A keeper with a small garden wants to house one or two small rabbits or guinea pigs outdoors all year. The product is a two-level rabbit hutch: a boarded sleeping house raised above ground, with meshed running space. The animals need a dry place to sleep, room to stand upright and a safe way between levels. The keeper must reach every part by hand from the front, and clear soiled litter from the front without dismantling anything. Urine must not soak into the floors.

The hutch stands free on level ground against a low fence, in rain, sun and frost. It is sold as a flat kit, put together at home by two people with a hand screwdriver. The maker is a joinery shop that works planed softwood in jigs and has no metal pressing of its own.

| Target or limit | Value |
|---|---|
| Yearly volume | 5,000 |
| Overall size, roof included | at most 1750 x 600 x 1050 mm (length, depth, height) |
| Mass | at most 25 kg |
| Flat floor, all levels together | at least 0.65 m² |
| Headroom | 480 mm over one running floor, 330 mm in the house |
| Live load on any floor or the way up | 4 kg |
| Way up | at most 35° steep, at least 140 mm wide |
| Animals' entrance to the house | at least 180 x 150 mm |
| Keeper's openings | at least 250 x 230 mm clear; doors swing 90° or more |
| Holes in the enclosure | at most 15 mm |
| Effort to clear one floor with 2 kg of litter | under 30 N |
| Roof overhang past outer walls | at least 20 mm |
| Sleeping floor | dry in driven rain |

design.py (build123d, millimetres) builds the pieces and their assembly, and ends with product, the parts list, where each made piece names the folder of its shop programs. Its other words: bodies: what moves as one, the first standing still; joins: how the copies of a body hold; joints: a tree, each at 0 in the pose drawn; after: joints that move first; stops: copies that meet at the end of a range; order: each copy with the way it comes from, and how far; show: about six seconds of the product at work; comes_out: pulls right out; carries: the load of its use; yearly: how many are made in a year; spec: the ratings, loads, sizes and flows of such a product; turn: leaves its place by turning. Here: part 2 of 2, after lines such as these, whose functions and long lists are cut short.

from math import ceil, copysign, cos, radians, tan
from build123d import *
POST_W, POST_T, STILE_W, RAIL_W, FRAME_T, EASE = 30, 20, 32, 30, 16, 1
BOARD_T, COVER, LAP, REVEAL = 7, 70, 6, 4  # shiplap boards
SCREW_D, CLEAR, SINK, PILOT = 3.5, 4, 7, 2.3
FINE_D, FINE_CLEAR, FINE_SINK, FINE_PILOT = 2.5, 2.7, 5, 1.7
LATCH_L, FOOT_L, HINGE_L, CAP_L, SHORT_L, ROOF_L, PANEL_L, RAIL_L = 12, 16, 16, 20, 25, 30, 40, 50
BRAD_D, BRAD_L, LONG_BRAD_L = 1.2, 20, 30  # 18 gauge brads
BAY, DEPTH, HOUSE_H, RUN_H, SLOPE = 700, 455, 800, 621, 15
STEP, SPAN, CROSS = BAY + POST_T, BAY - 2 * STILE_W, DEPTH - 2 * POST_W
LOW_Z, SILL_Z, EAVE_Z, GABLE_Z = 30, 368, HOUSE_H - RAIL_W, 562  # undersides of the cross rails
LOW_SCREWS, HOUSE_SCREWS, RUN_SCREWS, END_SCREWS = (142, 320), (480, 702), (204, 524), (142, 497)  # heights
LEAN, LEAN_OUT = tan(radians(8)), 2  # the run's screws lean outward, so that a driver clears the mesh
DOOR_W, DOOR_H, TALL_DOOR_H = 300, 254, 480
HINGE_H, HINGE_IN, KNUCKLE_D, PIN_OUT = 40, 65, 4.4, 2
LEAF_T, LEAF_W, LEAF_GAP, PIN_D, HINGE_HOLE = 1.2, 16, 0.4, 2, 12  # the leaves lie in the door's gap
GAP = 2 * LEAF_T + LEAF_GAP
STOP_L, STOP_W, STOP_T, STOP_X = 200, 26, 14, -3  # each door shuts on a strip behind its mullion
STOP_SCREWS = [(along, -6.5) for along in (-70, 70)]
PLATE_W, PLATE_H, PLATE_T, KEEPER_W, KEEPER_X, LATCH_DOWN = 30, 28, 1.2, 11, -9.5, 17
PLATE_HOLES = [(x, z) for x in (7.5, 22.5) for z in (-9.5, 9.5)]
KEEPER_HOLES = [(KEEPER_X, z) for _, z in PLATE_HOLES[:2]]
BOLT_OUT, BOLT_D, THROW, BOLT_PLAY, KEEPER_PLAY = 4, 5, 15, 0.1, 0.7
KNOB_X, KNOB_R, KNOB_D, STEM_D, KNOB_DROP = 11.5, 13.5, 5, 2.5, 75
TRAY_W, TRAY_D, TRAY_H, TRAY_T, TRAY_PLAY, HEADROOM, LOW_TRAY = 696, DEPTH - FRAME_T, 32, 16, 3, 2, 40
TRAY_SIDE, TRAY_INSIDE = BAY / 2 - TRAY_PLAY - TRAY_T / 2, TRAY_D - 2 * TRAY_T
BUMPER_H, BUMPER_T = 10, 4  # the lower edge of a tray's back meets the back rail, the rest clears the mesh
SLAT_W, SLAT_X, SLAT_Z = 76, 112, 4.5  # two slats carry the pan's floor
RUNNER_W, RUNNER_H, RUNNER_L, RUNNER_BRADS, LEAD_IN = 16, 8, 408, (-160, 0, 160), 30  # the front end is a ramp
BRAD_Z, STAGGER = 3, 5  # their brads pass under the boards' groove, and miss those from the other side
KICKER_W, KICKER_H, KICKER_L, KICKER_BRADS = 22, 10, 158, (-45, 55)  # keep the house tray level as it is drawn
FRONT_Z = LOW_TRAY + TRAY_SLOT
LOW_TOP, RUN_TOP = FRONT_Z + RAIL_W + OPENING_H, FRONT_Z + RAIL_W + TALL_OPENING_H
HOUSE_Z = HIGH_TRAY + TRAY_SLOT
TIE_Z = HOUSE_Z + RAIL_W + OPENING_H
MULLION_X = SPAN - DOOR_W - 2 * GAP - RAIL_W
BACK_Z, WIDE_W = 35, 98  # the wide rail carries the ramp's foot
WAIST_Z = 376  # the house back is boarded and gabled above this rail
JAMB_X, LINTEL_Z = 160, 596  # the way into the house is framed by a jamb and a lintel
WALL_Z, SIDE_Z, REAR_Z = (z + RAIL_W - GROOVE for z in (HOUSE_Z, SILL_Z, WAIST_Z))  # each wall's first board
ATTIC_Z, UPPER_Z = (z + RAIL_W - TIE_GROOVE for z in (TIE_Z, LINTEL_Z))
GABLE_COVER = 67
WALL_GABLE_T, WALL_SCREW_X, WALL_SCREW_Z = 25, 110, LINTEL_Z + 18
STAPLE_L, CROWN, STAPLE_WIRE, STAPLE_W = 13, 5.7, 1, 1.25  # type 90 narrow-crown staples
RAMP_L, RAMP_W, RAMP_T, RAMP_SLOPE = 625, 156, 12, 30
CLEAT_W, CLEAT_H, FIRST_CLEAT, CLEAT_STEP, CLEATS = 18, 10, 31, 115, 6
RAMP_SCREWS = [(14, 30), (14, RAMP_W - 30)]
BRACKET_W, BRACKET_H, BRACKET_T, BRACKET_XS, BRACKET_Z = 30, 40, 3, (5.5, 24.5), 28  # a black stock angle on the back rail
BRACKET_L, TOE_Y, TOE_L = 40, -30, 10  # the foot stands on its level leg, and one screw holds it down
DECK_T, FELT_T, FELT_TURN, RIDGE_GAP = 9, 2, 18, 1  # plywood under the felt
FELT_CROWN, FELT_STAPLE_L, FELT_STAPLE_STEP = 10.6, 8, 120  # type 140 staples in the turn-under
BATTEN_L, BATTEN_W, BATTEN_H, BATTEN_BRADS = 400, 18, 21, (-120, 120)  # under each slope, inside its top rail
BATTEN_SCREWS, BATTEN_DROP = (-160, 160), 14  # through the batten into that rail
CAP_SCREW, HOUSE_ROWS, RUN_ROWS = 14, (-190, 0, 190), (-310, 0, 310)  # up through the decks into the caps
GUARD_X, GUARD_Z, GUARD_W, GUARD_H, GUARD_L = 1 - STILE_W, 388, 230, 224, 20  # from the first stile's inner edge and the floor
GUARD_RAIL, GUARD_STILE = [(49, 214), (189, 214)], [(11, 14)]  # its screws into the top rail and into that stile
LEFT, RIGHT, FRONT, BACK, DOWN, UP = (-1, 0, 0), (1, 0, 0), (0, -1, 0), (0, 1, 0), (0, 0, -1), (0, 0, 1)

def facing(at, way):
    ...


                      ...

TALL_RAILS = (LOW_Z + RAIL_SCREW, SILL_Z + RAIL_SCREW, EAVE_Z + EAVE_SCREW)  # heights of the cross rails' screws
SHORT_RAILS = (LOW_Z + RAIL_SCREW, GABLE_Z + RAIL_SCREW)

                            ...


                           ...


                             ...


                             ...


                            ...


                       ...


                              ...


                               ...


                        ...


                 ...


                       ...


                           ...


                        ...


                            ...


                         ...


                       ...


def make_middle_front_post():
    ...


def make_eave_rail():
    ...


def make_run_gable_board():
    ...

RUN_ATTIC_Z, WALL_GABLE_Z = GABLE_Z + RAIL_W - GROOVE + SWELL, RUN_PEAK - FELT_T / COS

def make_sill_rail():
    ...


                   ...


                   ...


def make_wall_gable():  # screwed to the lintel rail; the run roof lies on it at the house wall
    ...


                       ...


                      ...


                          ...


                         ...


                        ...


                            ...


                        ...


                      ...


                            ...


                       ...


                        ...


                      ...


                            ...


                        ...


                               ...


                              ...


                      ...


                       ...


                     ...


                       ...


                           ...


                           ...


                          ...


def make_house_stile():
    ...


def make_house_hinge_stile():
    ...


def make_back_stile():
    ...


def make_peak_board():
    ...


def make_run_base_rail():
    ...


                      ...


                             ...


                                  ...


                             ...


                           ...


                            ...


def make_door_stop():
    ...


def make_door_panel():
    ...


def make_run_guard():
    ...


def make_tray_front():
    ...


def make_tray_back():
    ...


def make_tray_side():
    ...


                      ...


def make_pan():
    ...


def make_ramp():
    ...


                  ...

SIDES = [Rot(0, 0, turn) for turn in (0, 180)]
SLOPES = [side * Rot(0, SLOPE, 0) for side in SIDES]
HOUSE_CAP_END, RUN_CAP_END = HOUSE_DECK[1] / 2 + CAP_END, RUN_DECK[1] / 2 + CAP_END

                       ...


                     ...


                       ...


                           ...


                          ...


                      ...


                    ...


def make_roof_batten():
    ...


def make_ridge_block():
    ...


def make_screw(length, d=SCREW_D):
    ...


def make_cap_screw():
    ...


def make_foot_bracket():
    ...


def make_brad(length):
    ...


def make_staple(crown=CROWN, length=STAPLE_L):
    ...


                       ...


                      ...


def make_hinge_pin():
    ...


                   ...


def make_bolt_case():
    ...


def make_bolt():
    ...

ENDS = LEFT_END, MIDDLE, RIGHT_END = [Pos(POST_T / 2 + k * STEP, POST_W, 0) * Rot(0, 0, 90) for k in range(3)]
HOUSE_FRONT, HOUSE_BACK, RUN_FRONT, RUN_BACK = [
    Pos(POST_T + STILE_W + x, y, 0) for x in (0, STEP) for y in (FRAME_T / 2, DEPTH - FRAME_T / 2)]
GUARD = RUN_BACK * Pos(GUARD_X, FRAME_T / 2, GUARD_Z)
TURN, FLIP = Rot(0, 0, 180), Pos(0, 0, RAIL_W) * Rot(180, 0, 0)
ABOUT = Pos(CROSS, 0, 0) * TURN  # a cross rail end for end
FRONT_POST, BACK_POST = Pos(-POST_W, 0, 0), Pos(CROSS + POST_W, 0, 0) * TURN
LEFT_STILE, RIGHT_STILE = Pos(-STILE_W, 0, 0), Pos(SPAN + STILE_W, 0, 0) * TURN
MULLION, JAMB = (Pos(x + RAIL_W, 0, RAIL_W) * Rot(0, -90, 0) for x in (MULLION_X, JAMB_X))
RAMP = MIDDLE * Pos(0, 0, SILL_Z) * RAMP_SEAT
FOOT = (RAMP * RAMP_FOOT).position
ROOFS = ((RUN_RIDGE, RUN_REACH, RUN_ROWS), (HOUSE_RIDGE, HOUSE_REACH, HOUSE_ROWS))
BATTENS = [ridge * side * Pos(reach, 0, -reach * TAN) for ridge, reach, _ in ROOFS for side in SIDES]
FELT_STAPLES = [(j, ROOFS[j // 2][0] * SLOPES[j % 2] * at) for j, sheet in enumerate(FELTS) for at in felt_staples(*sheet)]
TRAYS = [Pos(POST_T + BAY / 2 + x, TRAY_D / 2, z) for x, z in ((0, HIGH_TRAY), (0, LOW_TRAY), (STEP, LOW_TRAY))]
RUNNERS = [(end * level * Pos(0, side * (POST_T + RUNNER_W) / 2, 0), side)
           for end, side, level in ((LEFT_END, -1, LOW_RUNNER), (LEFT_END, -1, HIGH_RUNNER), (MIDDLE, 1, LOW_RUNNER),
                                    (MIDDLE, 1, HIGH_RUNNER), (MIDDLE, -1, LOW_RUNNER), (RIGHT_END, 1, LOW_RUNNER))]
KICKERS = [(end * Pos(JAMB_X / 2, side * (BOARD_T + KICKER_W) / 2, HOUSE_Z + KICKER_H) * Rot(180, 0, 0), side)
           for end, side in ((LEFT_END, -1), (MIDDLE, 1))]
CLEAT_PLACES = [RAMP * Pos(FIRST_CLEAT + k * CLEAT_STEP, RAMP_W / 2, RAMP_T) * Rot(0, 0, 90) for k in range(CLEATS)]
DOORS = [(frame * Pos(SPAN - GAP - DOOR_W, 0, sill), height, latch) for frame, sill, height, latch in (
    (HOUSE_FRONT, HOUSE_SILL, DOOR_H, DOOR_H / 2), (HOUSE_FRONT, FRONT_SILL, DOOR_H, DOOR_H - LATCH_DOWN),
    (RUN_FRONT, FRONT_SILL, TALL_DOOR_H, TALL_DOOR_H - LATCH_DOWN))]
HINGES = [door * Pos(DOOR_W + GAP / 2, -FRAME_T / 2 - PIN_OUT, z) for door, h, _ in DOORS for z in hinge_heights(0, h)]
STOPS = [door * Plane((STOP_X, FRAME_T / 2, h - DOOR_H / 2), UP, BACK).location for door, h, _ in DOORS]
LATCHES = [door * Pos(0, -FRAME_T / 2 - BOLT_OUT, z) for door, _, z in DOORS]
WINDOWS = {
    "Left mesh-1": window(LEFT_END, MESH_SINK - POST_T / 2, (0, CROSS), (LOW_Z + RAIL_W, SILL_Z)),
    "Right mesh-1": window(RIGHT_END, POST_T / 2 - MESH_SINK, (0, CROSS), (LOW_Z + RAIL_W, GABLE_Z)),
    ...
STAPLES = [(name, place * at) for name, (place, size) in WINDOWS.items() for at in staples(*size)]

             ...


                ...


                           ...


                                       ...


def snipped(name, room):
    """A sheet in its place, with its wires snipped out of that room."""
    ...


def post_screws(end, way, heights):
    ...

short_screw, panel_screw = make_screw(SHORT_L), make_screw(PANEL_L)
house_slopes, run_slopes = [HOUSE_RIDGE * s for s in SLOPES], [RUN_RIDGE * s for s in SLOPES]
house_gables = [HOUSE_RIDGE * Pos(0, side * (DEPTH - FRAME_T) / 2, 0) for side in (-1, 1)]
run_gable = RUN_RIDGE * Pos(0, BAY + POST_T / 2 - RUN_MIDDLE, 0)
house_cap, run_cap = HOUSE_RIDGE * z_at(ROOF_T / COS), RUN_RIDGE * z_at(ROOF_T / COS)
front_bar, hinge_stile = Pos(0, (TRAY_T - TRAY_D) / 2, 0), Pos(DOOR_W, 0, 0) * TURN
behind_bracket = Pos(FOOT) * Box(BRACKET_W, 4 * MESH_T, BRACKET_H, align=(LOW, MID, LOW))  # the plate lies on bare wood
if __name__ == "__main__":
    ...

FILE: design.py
    assembly = Compound(children=[
        LEFT_END * FRONT_POST * make_left_front_post(),  # Left front post-1
        LEFT_END * BACK_POST * make_left_back_post(),  # Left back post-1
        MIDDLE * FRONT_POST * make_middle_front_post(),  # Middle front post-1
        MIDDLE * BACK_POST * make_middle_back_post(),  # Middle back post-1

        RIGHT_END * FRONT_POST * make_right_front_post(),  # Right front post-1
        RIGHT_END * BACK_POST * make_right_back_post(),  # Right back post-1
        *copies(make_cross_rail(), [LEFT_END * z_at(LOW_Z) * ABOUT, RIGHT_END * z_at(LOW_Z)]),  # Cross rail
        MIDDLE * z_at(LOW_Z) * make_middle_cross_rail(),  # Middle cross rail-1
        *copies(make_grooved_cross_rail(), [LEFT_END * z_at(SILL_Z) * ABOUT, RIGHT_END * z_at(GABLE_Z)]),  # Grooved cross rail
        *copies(make_eave_rail(), [LEFT_END * z_at(EAVE_Z) * ABOUT, MIDDLE * z_at(EAVE_Z)]),  # Eave rail
        MIDDLE * z_at(SILL_Z) * make_sill_rail(),  # Sill rail-1
        MIDDLE * z_at(SILL_Z) * JAMB * make_jamb(),  # Jamb-1
        MIDDLE * z_at(LINTEL_Z) * make_lintel_rail(),  # Lintel rail-1
        *copies(make_runner(), [place for place, _ in RUNNERS]),  # Runner
        *copies(make_kicker(), [place for place, _ in KICKERS]),  # Kicker
        *copies(make_side_board(), courses(LEFT_END, CROSS / 2, SIDE_Z, range(5), 180) + courses(MIDDLE, CROSS / 2, SIDE_Z, [4])),  # Side board
        *copies(make_side_top_board(), courses(LEFT_END, CROSS / 2, SIDE_Z, [5], 180) + courses(MIDDLE, CROSS / 2, SIDE_Z, [5])),  # Side top board
        *copies(make_short_board(), courses(MIDDLE, JAMB_X / 2, SIDE_Z, range(2))),  # Short board
        *copies(make_short_top_board(), courses(MIDDLE, JAMB_X / 2, SIDE_Z, [2])),  # Short top board
        MIDDLE * Pos(CROSS / 2, 0, UPPER_Z) * make_lintel_board(),  # Lintel board-1
        MIDDLE * Pos(CROSS / 2, -POST_T / 2, WALL_GABLE_Z) * make_wall_gable(),  # Wall gable-1
        RIGHT_END * Pos(CROSS / 2, 0, RUN_ATTIC_Z) * make_run_gable_board(),  # Run gable board-1
        *copies(make_run_rafter(), [run_gable * s for s in SLOPES]),  # Run rafter

        HOUSE_FRONT * LEFT_STILE * z_at(HOUSE_Z) * make_house_stile(),  # House stile-1
        HOUSE_FRONT * RIGHT_STILE * z_at(HOUSE_Z) * make_house_hinge_stile(),  # House hinge stile-1
        HOUSE_FRONT * z_at(HOUSE_Z) * make_house_sill(),  # House sill-1
        HOUSE_FRONT * z_at(TIE_Z) * make_house_tie(),  # House tie-1
        HOUSE_FRONT * z_at(HOUSE_Z) * MULLION * make_house_mullion(),  # House mullion-1
        *copies(make_front_board(), courses(HOUSE_FRONT, MULLION_X / 2, WALL_Z, range(3))),  # Front board
        *copies(make_front_top_board(), courses(HOUSE_FRONT, MULLION_X / 2, WALL_Z, [3])),  # Front top board
        *copies(make_gable_board(), courses(HOUSE_FRONT, SPAN / 2, ATTIC_Z, [0]) + courses(HOUSE_BACK, SPAN / 2, ATTIC_Z, [0], 180)),  # Gable board
        *copies(make_peak_board(), [wall * Pos(SPAN / 2, 0, ATTIC_Z + GABLE_COVER) * side
                                    for wall, side in zip((HOUSE_FRONT, HOUSE_BACK), SIDES)]),  # Peak board
        *copies(make_house_rafter(), [end * s for end in house_gables for s in SLOPES]),  # House rafter
        HOUSE_FRONT * LEFT_STILE * z_at(FRONT_Z) * make_low_stile(),  # Low stile-1
        HOUSE_FRONT * RIGHT_STILE * z_at(FRONT_Z) * make_low_hinge_stile(),  # Low hinge stile-1
        HOUSE_FRONT * z_at(FRONT_Z) * MULLION * make_low_mullion(),  # Low mullion-1
        RUN_FRONT * LEFT_STILE * z_at(FRONT_Z) * make_run_stile(),  # Run stile-1
        RUN_FRONT * RIGHT_STILE * z_at(FRONT_Z) * make_run_hinge_stile(),  # Run hinge stile-1
        RUN_FRONT * z_at(FRONT_Z) * MULLION * make_run_mullion(),  # Run mullion-1
        *copies(make_front_rail(), [HOUSE_FRONT * z_at(FRONT_Z), HOUSE_FRONT * z_at(LOW_TOP) * FLIP, RUN_FRONT * z_at(FRONT_Z)]),  # Front rail
        RUN_FRONT * z_at(RUN_TOP) * make_run_front_top_rail(),  # Run front top rail-1

        *copies(make_back_stile(), [HOUSE_BACK * side * z_at(BACK_Z) for side in (LEFT_STILE, RIGHT_STILE)]),  # Back stile
        HOUSE_BACK * z_at(BACK_Z) * make_back_rail(),  # Back rail-1
        HOUSE_BACK * z_at(WAIST_Z) * make_waist_rail(),  # Waist rail-1
        HOUSE_BACK * z_at(TIE_Z) * make_back_tie(),  # Back tie-1
        *copies(make_back_board(), courses(HOUSE_BACK, SPAN / 2, REAR_Z, range(4), 180)),  # Back board
        *copies(make_back_top_board(), courses(HOUSE_BACK, SPAN / 2, REAR_Z, [4], 180)),  # Back top board
        RUN_BACK * LEFT_STILE * z_at(BACK_Z) * make_run_back_stile(),  # Run back stile-1
        RUN_BACK * RIGHT_STILE * z_at(BACK_Z) * make_run_end_stile(),  # Run end stile-1
        RUN_BACK * z_at(BACK_Z) * make_run_base_rail(),  # Run base rail-1
        RUN_BACK * z_at(RUN_TOP) * make_run_back_top_rail(),  # Run back top rail-1
        GUARD * make_run_guard(),  # Run guard-1

        DOORS[0][0] * make_house_door_stile(),  # House door stile-1
        DOORS[1][0] * make_low_door_stile(),  # Low door stile-1
        DOORS[2][0] * make_tall_door_stile(),  # Tall door stile-1
        *copies(make_door_hinge_stile(), [door * hinge_stile for door, _, _ in DOORS[:2]]),  # Door hinge stile
        DOORS[2][0] * hinge_stile * make_tall_door_hinge_stile(),  # Tall door hinge stile-1
        DOORS[0][0] * Pos(DOOR_W / 2, FRAME_T / 2, DOOR_H / 2) * make_door_panel(),  # Door panel-1
        *copies(make_door_rail(), [door * Pos(RAIL_W, 0, 0) * at for door, h, _ in DOORS for at in (Pos(), z_at(h - RAIL_W) * FLIP)]),  # Door rail
        *copies(make_door_stop(), STOPS),  # Door stop
        *copies(make_frame_leaf(), HINGES),  # Frame leaf
        *copies(make_door_leaf(), HINGES),  # Door leaf
        *copies(make_hinge_pin(), HINGES),  # Hinge pin
        *copies(make_bolt_case(), LATCHES),  # Bolt case
        *copies(make_bolt(), LATCHES),  # Bolt
        *copies(make_keeper(), LATCHES),  # Keeper

        *copies(make_tray_front(), [tray * front_bar for tray in TRAYS]),  # Tray front
        *copies(make_tray_back(), [tray * TURN * front_bar for tray in TRAYS]),  # Tray back
        *copies(make_tray_side(), [tray * Rot(0, 0, turn) * Pos(0, -TRAY_SIDE, 0) for tray in TRAYS for turn in (-90, 90)]),  # Tray side
        *copies(make_tray_slat(), [tray * Pos(x, 0, SLAT_Z) * Rot(0, 0, 90) for tray in TRAYS for x in (-SLAT_X, SLAT_X)]),  # Tray slat
        *copies(make_pan(), TRAYS),  # Pan
        RAMP * make_ramp(),  # Ramp-1
        *copies(make_cleat(), CLEAT_PLACES),  # Cleat

        Pos(FOOT) * make_foot_bracket(),  # Foot bracket-1

        *copies(make_house_deck(), house_slopes),  # House deck
        *copies(make_house_felt(), house_slopes),  # House felt
        *copies(make_run_deck(), [run_slopes[0], run_slopes[1] * z_at(DECK_T) * Rot(180, 0, 0)]),  # Run deck
        run_slopes[0] * make_run_front_felt(),  # Run front felt-1
        run_slopes[1] * make_run_back_felt(),  # Run back felt-1
        *copies(make_roof_batten(), BATTENS),  # Roof batten
        house_cap * make_house_cap(),  # House cap-1
        run_cap * make_run_cap(),  # Run cap-1
        *copies(make_ridge_block(), [house_cap * TURN * Pos(0, HOUSE_CAP_END, 0), house_cap * Pos(0, HOUSE_CAP_END, 0),
                                     run_cap * Pos(0, RUN_CAP_END, 0)]),  # Ridge block

        mesh("Left mesh-1"),  # Left mesh-1
        mesh("Right mesh-1"),  # Right mesh-1
        mesh("Low front mesh-1"),  # Low front mesh-1
        mesh("Run front mesh-1"),  # Run front mesh-1
        mesh("Low back mesh-1"),  # Low back mesh-1
        snipped("Run back mesh-1", behind_bracket),  # Run back mesh-1
        mesh("Door mesh-1"),  # Door mesh-1
        mesh("Door mesh-2"),  # Door mesh-2
        mesh("Tall door mesh-1"),  # Tall door mesh-1
        *copies(make_staple(), [place for _, place in STAPLES]),  # Staple
        *copies(make_staple(FELT_CROWN, FELT_STAPLE_L), [place for _, place in FELT_STAPLES]),  # Felt staple
        *copies(make_brad(LONG_BRAD_L), [r * facing((x + side * STAGGER, side * RUNNER_W / 2, BRAD_Z), (0, side, 0))
                                         for r, side in RUNNERS for x in RUNNER_BRADS]),  # Runner brad
        *copies(make_brad(BRAD_L), [k * facing((x, side * (KICKER_W / 2 + BOARD_T), KICKER_H / 2), (0, side, 0))
                                    for k, side in KICKERS for x in KICKER_BRADS]),  # Kicker brad
        *copies(make_brad(BRAD_L), [b * Rot(0, SLOPE, 0) * Pos(-BATTEN_W / 2, y, DECK_T) for b in BATTENS for y in BATTEN_BRADS]),  # Batten brad
        *copies(make_brad(BRAD_L), [c * Pos(x, 0, CLEAT_H) for c in CLEAT_PLACES for x in (-RAMP_W / 3, RAMP_W / 3)]),  # Cleat brad

        *copies(make_screw(RAIL_L), [end * side * facing((0, 0, z), LEFT) for end, rails in zip(ENDS, (TALL_RAILS, TALL_RAILS, SHORT_RAILS))
                                     for side in (FRONT_POST, BACK_POST) for z in rails]),  # Rail screw
        *copies(panel_screw, post_screws(LEFT_END, 1, LOW_SCREWS + HOUSE_SCREWS) + post_screws(MIDDLE, -1, LOW_SCREWS + HOUSE_SCREWS)
                + post_screws(RIGHT_END, -1, END_SCREWS)),  # Post screw
        *copies(make_screw(RAIL_L), [frame * facing(*screw) for frame, side in ((RUN_FRONT, -1), (RUN_BACK, 1)) for screw in leaning(0, side)]),  # Stile screw
        *copies(panel_screw, [MIDDLE * facing((CROSS / 2 + x, -POST_T / 2 - WALL_GABLE_T, WALL_SCREW_Z), FRONT)
                              for x in (-WALL_SCREW_X, WALL_SCREW_X)]),  # Gable screw
        *copies(make_screw(HINGE_L, FINE_D), [hinge * facing((-side * LEAF_GAP / 2, PIN_OUT + FRAME_T / 2, z), (side, 0, 0))
                                              for side in (1, -1) for hinge in HINGES for z in (-HINGE_HOLE, HINGE_HOLE)]),  # Hinge screw
        *copies(make_screw(LATCH_L, FINE_D), [latch * facing((x, BOLT_OUT - PLATE_T, z), FRONT)
                                              for holes in (PLATE_HOLES, KEEPER_HOLES) for latch in LATCHES for x, z in holes]),  # Latch screw
        *copies(panel_screw, [tray * Rot(0, 0, turn) * facing((x, inset - TRAY_D / 2, TRAY_H / 2), FRONT)
                              for tray in TRAYS for turn, inset in ((0, 0), (180, BUMPER_T)) for x in (-TRAY_SIDE, TRAY_SIDE)]),  # Tray screw
        *copies(short_screw, [stop * Pos(x, y, STOP_T) for stop in STOPS for x, y in STOP_SCREWS]),  # Stop screw
        *copies(short_screw, [RAMP * Pos(x, y, RAMP_T) for x, y in RAMP_SCREWS]),  # Ramp screw
        *copies(make_screw(FOOT_L), [facing(FOOT + (x, -BRACKET_T, BRACKET_Z), FRONT) for x in BRACKET_XS]),  # Foot screw
        facing(FOOT + (BRACKET_XS[0], TOE_Y, -BRACKET_T), DOWN) * make_screw(TOE_L, FINE_D),  # Toe screw-1
        *copies(make_screw(GUARD_L), [GUARD * facing((x, DECK_T, z), BACK) for x, z in GUARD_RAIL + GUARD_STILE]),  # Guard screw
        *copies(make_screw(ROOF_L), [b * facing((-BATTEN_W, y, -BATTEN_DROP), LEFT) for b in BATTENS for y in BATTEN_SCREWS]),  # Roof screw
        *copies(make_cap_screw(), [ridge * s * facing((CAP_SCREW, y, 0), DOWN) for ridge, _, rows in ROOFS for s in SLOPES for y in rows]),  # Cap screw
    ])


# The product
def n(piece, *numbers): return [f"{piece}-{k}" for k in numbers or [1]]
def lot(piece, k, size): return n(piece, *range(k * size + 1, (k + 1) * size + 1))
def put(names, way=UP, travel=45): return [{"put": names, "from": way, "travel": travel}]
def each(names, way=UP, travel=45): return [step for name in names for step in put([name], way, travel)]
def group(name, steps): return [{"group": name, "steps": steps}]
def glued(these, those): return [[a, b, "glue"] for a in these for b in those]
def axis(place): return list((place * Pos(0, 0, 1)).position - place.position)
def stapled(sheet): return [f"Staple-{k}" for k, (name, _) in enumerate(STAPLES, 1) if name == sheet]
def meshed(sheet): return put([sheet], axis(WINDOWS[sheet][0])) + put(stapled(sheet), axis(WINDOWS[sheet][0]))


def made(finish, material, names):
    return {name: {"folder": name.lower().replace(" ", "_"), "material": material, "finish": finish} for name in names.split(", ")}


def bought(what, names, finish="zinc steel", **more):
    return {name: {"bought": what, "finish": finish, **more} for name in names.split(", ")}


def end_panel(name, rails, infill, screws, runners, framed=()):
    steps = each(framed) + put(n(f"{name} back post"), BACK) + put([r for r in rails if r not in framed], FRONT) + infill
    steps += put(n(f"{name} front post"), FRONT) + put(screws[:len(screws) // 2], FRONT) + put(screws[len(screws) // 2:], BACK)
    for r, way in runners:
        steps += put(n("Runner", r), way) + put(lot("Runner brad", r - 1, len(RUNNER_BRADS)), way)
    return steps


def kicker(k, inside, outside): return put(n("Kicker", k + 1), inside) + put(lot("Kicker brad", k, 2), outside)


def door_parts(k):
    """Hinge stile, rails, latch stile and mesh of a door."""
    return ((n("Door hinge stile", 1, 2) + n("Tall door hinge stile"))[k], lot("Door rail", k, 2),
            f"{DOOR_NAMES[k].capitalize()} door stile-1", list(WINDOWS)[6 + k])


def door_steps(k):
    hinge_stile, rails, latch_stile, sheet = door_parts(k)
    return (put([hinge_stile]) + put(rails, LEFT) + put([latch_stile], LEFT)
            + (put(n("Door panel"), BACK) if k == 0 else []) + meshed(sheet)
            + put(lot("Door leaf", k, 2), RIGHT) + put(lot("Hinge screw", k, 4), RIGHT)
            + put([f"Bolt case-{k + 1}", f"Bolt-{k + 1}"], FRONT) + put(lot("Latch screw", k, 4), FRONT))


def hung_door(k):
    # the door is hung while it stands open; here it goes in shut, a little to the left of its knuckles
    return (put(n("Door stop", k + 1), BACK) + put(lot("Stop screw", k, 2), BACK)
            + put(lot("Frame leaf", k, 2), LEFT) + put(lot("Hinge screw", k + 3, 4), LEFT) + group(f"door {k + 1}", door_steps(k))
            + [{"put": [f"@door {k + 1}"], "path": [[0.1 - GAP, 0, 0], [0, -45, 0]]}] + put(lot("Hinge pin", k, 2))
            + put(n("Keeper", k + 1), FRONT) + put(lot("Latch screw", k + 6, 2), FRONT))


def front_frame(k, name, low, high, sheet):
    return (each([low, f"{name} mullion-1", high]) + put(n(f"{name} stile"), LEFT) + put(n(f"{name} hinge stile"), RIGHT)
            + meshed(sheet) + hung_door(k + 1))


def gable(k): return each(n("Gable board", k + 1) + n("Peak board", k + 1) + lot("House rafter", k, 2), UP, 100)


def tray(k):
    return (put(n("Tray back", k + 1)) + put(lot("Tray side", k, 2) + lot("Tray slat", k, 2), FRONT) + put(n("Pan", k + 1), FRONT, DEPTH)
            + put(n("Tray front", k + 1), FRONT) + put(lot("Tray screw", 2 * k, 2), FRONT) + put(lot("Tray screw", 2 * k + 1, 2), BACK))


def roof(k, name, felts, blocks, way_out):
    """Both slopes are screwed to the cap on the ground; the roof is lifted on whole and screwed from inside."""
    # the felt is laid on flat and folded round the deck; here it slides on ready folded
    slopes, whole, screws = [], put(n(f"{name} cap")) + put(blocks, DOWN), []
    for s, sheet in enumerate(felts):
        slope, j = ROOFS[k][0] * SLOPES[s], 2 * k + s
        slopes += group(f"{name} slope {s + 1}", put(n(f"{name} deck", s + 1)) + put(n("Roof batten", j + 1), DOWN)
                        + put(lot("Batten brad", j, 2), axis(slope)) + put([sheet], axis(slope * Rot(0, 90, 0)), 440)
                        + put([f"Felt staple-{i}" for i, (on, _) in enumerate(FELT_STAPLES, 1) if on == j], axis(slope * FLIP)))
        whole += put([f"@{name} slope {s + 1}"], DOWN) + put(lot("Cap screw", j, 3), axis(slope * FLIP))
        inward, to_slot = axis(BATTENS[j] * Rot(0, -90, 0)), FRONT_Z - BATTENS[j].position.Z
        screws += [{"put": lot("Roof screw", j, 2), "path": [[200 * v for v in inward], [0, 0, to_slot], [0, -DEPTH, 0]]}]
    return slopes + group(f"{name} roof", whole) + [{"put": [f"@{name} roof"], "path": way_out}] + screws


DOOR_NAMES, TRAY_NAMES = ("house", "low", "tall"), ("house tray", "low tray", "run tray")
LEFT_RAILS, RIGHT_RAILS = ["Cross rail-1", "Grooved cross rail-1", "Eave rail-1"], ["Cross rail-2", "Grooved cross rail-2"]
MIDDLE_RAILS, WAY_IN = ["Middle cross rail-1", "Sill rail-1", "Lintel rail-1", "Eave rail-2"], ["Sill rail-1", "Jamb-1", "Lintel rail-1"]
BACK_RAILS, RUN_BACK_RAILS = ["Back rail-1", "Waist rail-1", "Back tie-1"], ["Run base rail-1", "Run back top rail-1"]
LOW_RAILS, RUN_RAILS = n("Front rail", 1, 2), ["Front rail-3", "Run front top rail-1"]
WALLS = {  # each wall's rail and its boards, from below
    "Grooved cross rail-1": lot("Side board", 0, 5) + n("Side top board", 1),
    "Sill rail-1": n("Short board", 1, 2) + n("Short top board"),
    "Lintel rail-1": n("Lintel board") + n("Side board", 6) + n("Side top board", 2),
    "Waist rail-1": lot("Back board", 0, 4) + n("Back top board"),
    "House sill-1": lot("Front board", 0, 3) + n("Front top board"),
    "House tie-1": n("Gable board", 1), "Back tie-1": n("Gable board", 2)}
ROOF_FELTS, DECKS = n("Run front felt") + n("Run back felt") + n("House felt", 1, 2), n("Run deck", 1, 2) + n("House deck", 1, 2)
STEEL = {"material": "galvanised steel DX51D"}
YELLOW_ZINC = "brass"
# What each door meets when it is swung right back, and each tray when it is pushed home;
# with its knob dropped the low door goes a degree further; the house door stops sooner, at about 160, where its panel meets the run roof
DOOR_STOPS = ((169.4, "Door mesh-1", "Run front felt-1"), (180.05, "Bolt-2", "Run front mesh-1"), (184.3, "Door rail-5", "Right front post-1"))
TRAY_STOPS = ("Waist rail-1", "Back rail-1", "Run base rail-1")

product = {
    "name": "Two-level rabbit hutch",
    "yearly": 5000,
    "pieces": {
        **made("#ececf0 paint", "spruce",
               "Left front post, Left back post, Middle front post, Middle back post, Right front post, Right back post, Cross rail, "
               "Middle cross rail, Grooved cross rail, Eave rail, Sill rail, Lintel rail, Runner, Run rafter, House stile, "
               "House hinge stile, House sill, House tie, House mullion, House rafter, Low stile, Low hinge stile, Low mullion, "
               "Run stile, Run hinge stile, Run mullion, Front rail, Run front top rail, Back stile, Back rail, Waist rail, Back tie, "
               "Run back stile, Run end stile, Run base rail, Run back top rail, House door stile, Low door stile, Tall door stile, "
               "Door hinge stile, Tall door hinge stile, Door rail, Door stop, House cap, Run cap, Ridge block"),
        **made("#565c66 paint", "spruce",
               "Side board, Side top board, Short board, Short top board, Lintel board, Jamb, Kicker, Wall gable, Run gable board, "
               "Front board, Front top board, Gable board, Peak board, Back board, Back top board, Tray front, Tray back, Tray side, "
               "Tray slat, Cleat, Roof batten"),
        **made("#565c66 paint", "plywood", "Ramp, Door panel, Run guard"),
        **made("#232426 paint", "plywood", "House deck, Run deck"),
        **made("#232426 felt", "felt", "House felt, Run front felt, Run back felt"),
        **made("black plastic", "PP", "Pan"),
        **bought("welded wire mesh 12.7 x 1, galvanised", "Left mesh, Right mesh, Low front mesh, Run front mesh, Low back mesh, "
                 "Run back mesh, Door mesh, Tall door mesh", **STEEL),
        **bought("frame leaf of a 40 mm loose-pin butt hinge", "Frame leaf", **STEEL),
        **bought("door leaf of a 40 mm loose-pin butt hinge", "Door leaf", **STEEL),
        **bought("pin of a 40 mm loose-pin butt hinge", "Hinge pin", **STEEL),
        **bought("barrel bolt 30 mm", "Bolt case, Bolt", "chrome", material="stainless steel 304"),
        **bought("keeper of a 30 mm barrel bolt", "Keeper", "chrome", material="stainless steel 304"),
        **bought(f"angle bracket {BRACKET_L} x {BRACKET_H} x {BRACKET_W} x {BRACKET_T}, galvanised and painted black", "Foot bracket",
                 "#26262a paint", **STEEL),
        **bought(f"wire staple, type 140, {FELT_CROWN} x {FELT_STAPLE_L}, galvanised", "Felt staple", **STEEL),
        **bought(f"wire staple, type 90, {CROWN} x {STAPLE_L}, galvanised", "Staple", **STEEL),
        **bought(f"brad nail {BRAD_D} x {LONG_BRAD_L}, galvanised", "Runner brad", **STEEL),
        **bought(f"brad nail {BRAD_D} x {BRAD_L}, galvanised", "Kicker brad, Batten brad, Cleat brad", **STEEL),
        **bought(f"wafer-head wood screw {SCREW_D} x {CAP_L}, cross recess", "Cap screw", **STEEL,
                 threads=[{"male": True, "d": SCREW_D, "pitch": -1.6, "from": [0, 0, 0], "to": [0, 0, -CAP_L]}]),
        **bought(f"WOOD {FINE_D}x{TOE_L}", "Toe screw", YELLOW_ZINC),
        **bought(f"WOOD {FINE_D}x{LATCH_L}", "Latch screw", YELLOW_ZINC),
        **bought(f"WOOD {FINE_D}x{HINGE_L}", "Hinge screw", YELLOW_ZINC),
        **bought(f"WOOD {SCREW_D}x{FOOT_L}", "Foot screw", YELLOW_ZINC),
        **bought(f"WOOD {SCREW_D}x{GUARD_L}", "Guard screw", YELLOW_ZINC),
        **bought(f"WOOD {SCREW_D}x{SHORT_L}", "Ramp screw, Stop screw", YELLOW_ZINC),
        **bought(f"WOOD {SCREW_D}x{ROOF_L}", "Roof screw", YELLOW_ZINC),
        **bought(f"WOOD {SCREW_D}x{PANEL_L}", "Post screw, Tray screw, Gable screw", YELLOW_ZINC),
        **bought(f"WOOD {SCREW_D}x{RAIL_L}", "Rail screw, Stile screw", YELLOW_ZINC)},
    "bodies": {
        "frame": [],
        **{f"{name} door": [s for step in door_steps(k) for s in step["put"] if s != f"Bolt-{k + 1}"] for k, name in enumerate(DOOR_NAMES)},
        **{f"{name} bolt": n("Bolt", k + 1) for k, name in enumerate(DOOR_NAMES)},
        **{name: [s for step in tray(k) for s in step["put"]] for k, name in enumerate(TRAY_NAMES)}},
    "joins": [  # waterproof wood glue on bare faces, bitumen under the stapled felt; a wall's lowest board is glued in, the others stand on it
        *glued(n("Left front post") + n("Left back post"), LEFT_RAILS),
        *glued(n("Middle front post") + n("Middle back post"), MIDDLE_RAILS),
        *glued(n("Right front post") + n("Right back post"), RIGHT_RAILS),
        *glued(n("House stile") + n("House hinge stile") + n("House mullion"), n("House sill") + n("House tie")),
        *glued(n("Low stile") + n("Low hinge stile") + n("Low mullion"), LOW_RAILS),
        *glued(n("Run stile") + n("Run hinge stile") + n("Run mullion"), RUN_RAILS),
        *glued(n("Back stile", 1, 2), BACK_RAILS),
        *glued(n("Run back stile") + n("Run end stile"), RUN_BACK_RAILS),
        *[join for k in range(3) for join in glued(door_parts(k)[:3:2], door_parts(k)[1])],
        *[join for k in range(2) for join in glued(lot("House rafter", k, 2), n("Peak board", k + 1))],  # the board is the peak's gusset
        *glued(n("Run rafter", 1, 2), n("Run gable board")),
        *glued(n("Door panel"), lot("Door rail", 0, 2) + n("House door stile") + n("Door hinge stile")),
        *[[a, b, "glue"] for a, b in (
            *zip(n("House rafter", 1, 2, 3, 4), n("House hinge stile") + n("House stile") + n("Back stile", 2, 1)),
            *zip(n("Run rafter", 1, 2), n("Right front post") + n("Right back post")),
            *zip(lot("Runner", 0, 6), LEFT_RAILS[:2] + MIDDLE_RAILS[:2] + MIDDLE_RAILS[:1] + RIGHT_RAILS[:1]),
            *zip(n("Kicker", 1, 2), n("Side board") + n("Short board")),
            *((foot, boards[0]) for foot, boards in WALLS.items()),
            *zip(lot("Door stop", 0, 3), n("House mullion") + n("Low mullion") + n("Run mullion")),
            *zip(ROOF_FELTS + lot("Roof batten", 0, 4), 2 * DECKS),
            *zip(lot("Ridge block", 0, 3), 2 * n("House cap") + n("Run cap")))],
        *glued(lot("Cleat", 0, CLEATS), n("Ramp")),
        *glued(n("Jamb"), WAY_IN[::2]),
        *[join for k in range(3) for join in glued(lot("Tray slat", k, 2), n("Tray front", k + 1) + n("Tray back", k + 1))],
        *[[upper, lower, "rests"] for boards in WALLS.values() for lower, upper in zip(boards, boards[1:])],
        *[[f"Pan-{k + 1}", under, "rests"] for k in range(3) for under in lot("Tray side", k, 2) + lot("Tray slat", k, 2)],
        *[[f"Hinge pin-{k}", f"Frame leaf-{k}", "rests"] for k in range(1, 7)]],
    "joints": [  # a door opens once its bolt's knob is lifted out of the notch and drawn back
        *[{"name": f"{name} door", "type": "hinge", "on": "frame", "moves": f"{name} door", "at": HINGES[2 * k].position, "axis": UP,
           "range": [0, DOOR_STOPS[k][0]], "after": {f"{name} bolt.slide": THROW, f"{name} bolt.turn": -KNOB_DROP}}
          for k, name in enumerate(DOOR_NAMES)],
        *[{"name": f"{name} bolt", "type": "turn-slide", "on": f"{name} door", "moves": f"{name} bolt", "at": LATCHES[k].position, "axis": RIGHT,
           "range": {"slide": [0, THROW], "turn": [-KNOB_DROP, 0]}, "after": {f"{name} bolt.turn": -KNOB_DROP}} for k, name in enumerate(DOOR_NAMES)],
        # a tray has no catch, only its weight holds it in; beyond 185 the hand carries the low ones
        *[{"name": name, "type": "slide", "on": "frame", "moves": name, "at": TRAYS[k].position, "axis": FRONT,
           "range": [0, TRAY_D], "comes_out": True} for k, name in enumerate(TRAY_NAMES)]],

    "stops": [
        *[{"joint": f"{name} door", "at": 0, "between": [door_parts(k)[2], f"Door stop-{k + 1}"]} for k, name in enumerate(DOOR_NAMES)],
        *[{"joint": f"{name} door", "at": at, "between": pair} for name, (at, *pair) in zip(DOOR_NAMES, DOOR_STOPS)],
        *[{"joint": f"{name} bolt.slide", "at": at, "between": [f"Bolt-{k}", f"Bolt case-{k}"]} for k, name in enumerate(DOOR_NAMES, 1) for at in (0, THROW)],
        *[{"joint": name, "at": 0, "between": [f"Tray back-{k}", stop]} for k, (name, stop) in enumerate(zip(TRAY_NAMES, TRAY_STOPS), 1)]],
    "order": [
        *group("left end", end_panel("Left", LEFT_RAILS, each(WALLS["Grooved cross rail-1"], FRONT, DEPTH),
                                     lot("Rail screw", 0, 6), [(1, RIGHT), (2, RIGHT)]) + kicker(0, RIGHT, LEFT) + meshed("Left mesh-1")),
        *group("middle wall", end_panel("Middle", MIDDLE_RAILS, each(WALLS["Sill rail-1"] + WALLS["Lintel rail-1"], FRONT, DEPTH),
                                        lot("Rail screw", 1, 6), [(3, LEFT), (4, LEFT), (5, RIGHT)], WAY_IN)
               + kicker(1, LEFT, RIGHT) + put(n("Wall gable"), RIGHT) + put(n("Gable screw", 1, 2), RIGHT)),
        *group("right end", end_panel("Right", RIGHT_RAILS, each(n("Run gable board") + n("Run rafter", 2, 1), UP, 80),
                                      lot("Rail screw", 3, 4), [(6, LEFT)]) + meshed("Right mesh-1")),
        *group("house back", put(n("Back stile", 1)) + put(BACK_RAILS, RIGHT) + each(WALLS["Waist rail-1"], RIGHT, BAY)
               + put(n("Back stile", 2), RIGHT) + gable(1) + meshed("Low back mesh-1")),
        *group("house front", each(n("House sill") + n("House mullion") + WALLS["House sill-1"] + n("House tie"), UP, 300)
               + put(n("House stile"), LEFT) + put(n("House hinge stile"), RIGHT) + gable(0) + hung_door(0)),
        *group("low front", front_frame(0, "Low", *LOW_RAILS, "Low front mesh-1")),
        *group("run front", front_frame(1, "Run", *RUN_RAILS, "Run front mesh-1")),
        *group("run back", put(n("Run back stile")) + put(RUN_BACK_RAILS, RIGHT) + put(n("Run end stile"), RIGHT) + meshed("Run back mesh-1")
               + put(n("Foot bracket"), FRONT) + put(lot("Foot screw", 0, 2), FRONT)),
        *group("ramp", put(n("Ramp")) + put(lot("Cleat", 0, CLEATS), axis(RAMP)) + put(lot("Cleat brad", 0, 2 * CLEATS), axis(RAMP))),
        *put(["@left end"]), *each(["@house back", "@low front", "@house front"], RIGHT), *put(lot("Post screw", 0, 8), LEFT),
        *put(["@middle wall"], RIGHT), *put(lot("Post screw", 1, 8), RIGHT),
        *each(["@run back", "@run front"], RIGHT),
        *[{"put": lot("Stile screw", k, 2), "path": [[50, side * 50 * LEAN, 0], [0, side * 60, 0]]} for k, side in enumerate((-1, 1))],
        *put(n("Run guard"), BACK), *put(n("Guard screw", 1, 2, 3), BACK),
        *put(["@right end"], RIGHT), *put(lot("Post screw", 4, 4), RIGHT),
        {"put": ["@ramp"], "path": [[50, 0, 50], [0, 0, 100], [50, 0, 0], [0, 0, 700]]},
        {"put": n("Ramp screw", 1, 2), "path": [[45 * v for v in axis(RAMP)], [100, 0, 0], [0, 0, 550]]},
        {"put": n("Toe screw"), "path": [[0, 0, -80], [0, 100, 0]]},
        *roof(0, "Run", ROOF_FELTS[:2], n("Ridge block", 3), [(0, 0, 45), (50, 0, 0), (0, 0, 100)]),
        *roof(1, "House", ROOF_FELTS[2:], n("Ridge block", 1, 2), [(0, 0, 150)]),
        *[step for k, name in enumerate(TRAY_NAMES) for step in group(name, tray(k)) + put([f"@{name}"], FRONT, DEPTH)]],
    "show": [
        {"move": {f"{name} bolt.turn": -KNOB_DROP for name in DOOR_NAMES}, "seconds": 0.5},
        {"move": {f"{name} bolt.slide": THROW for name in DOOR_NAMES}, "seconds": 0.5},
        {"move": {f"{name} door": 100 for name in DOOR_NAMES}, "seconds": 1.3},
        {"move": dict(zip(TRAY_NAMES, (250, 180, 180))), "seconds": 1},
        {"move": {name: 0 for name in TRAY_NAMES}, "seconds": 0.9},
        {"move": {f"{name} door": 0 for name in DOOR_NAMES}, "seconds": 1.1},
        {"move": {f"{name} bolt.slide": 0 for name in DOOR_NAMES}, "seconds": 0.4},
        {"move": {f"{name} bolt.turn": 0 for name in DOOR_NAMES}, "seconds": 0.4}],
    "carries": [{"on": [floor], "newtons": 50} for floor in lot("Pan", 0, 3) + n("Ramp")],
    "spec": {"size": [1574, 530, 935], "grams": 22000},  # nominal; the pieces come to 1557 x 531 x 925 and 22.0 kg
}
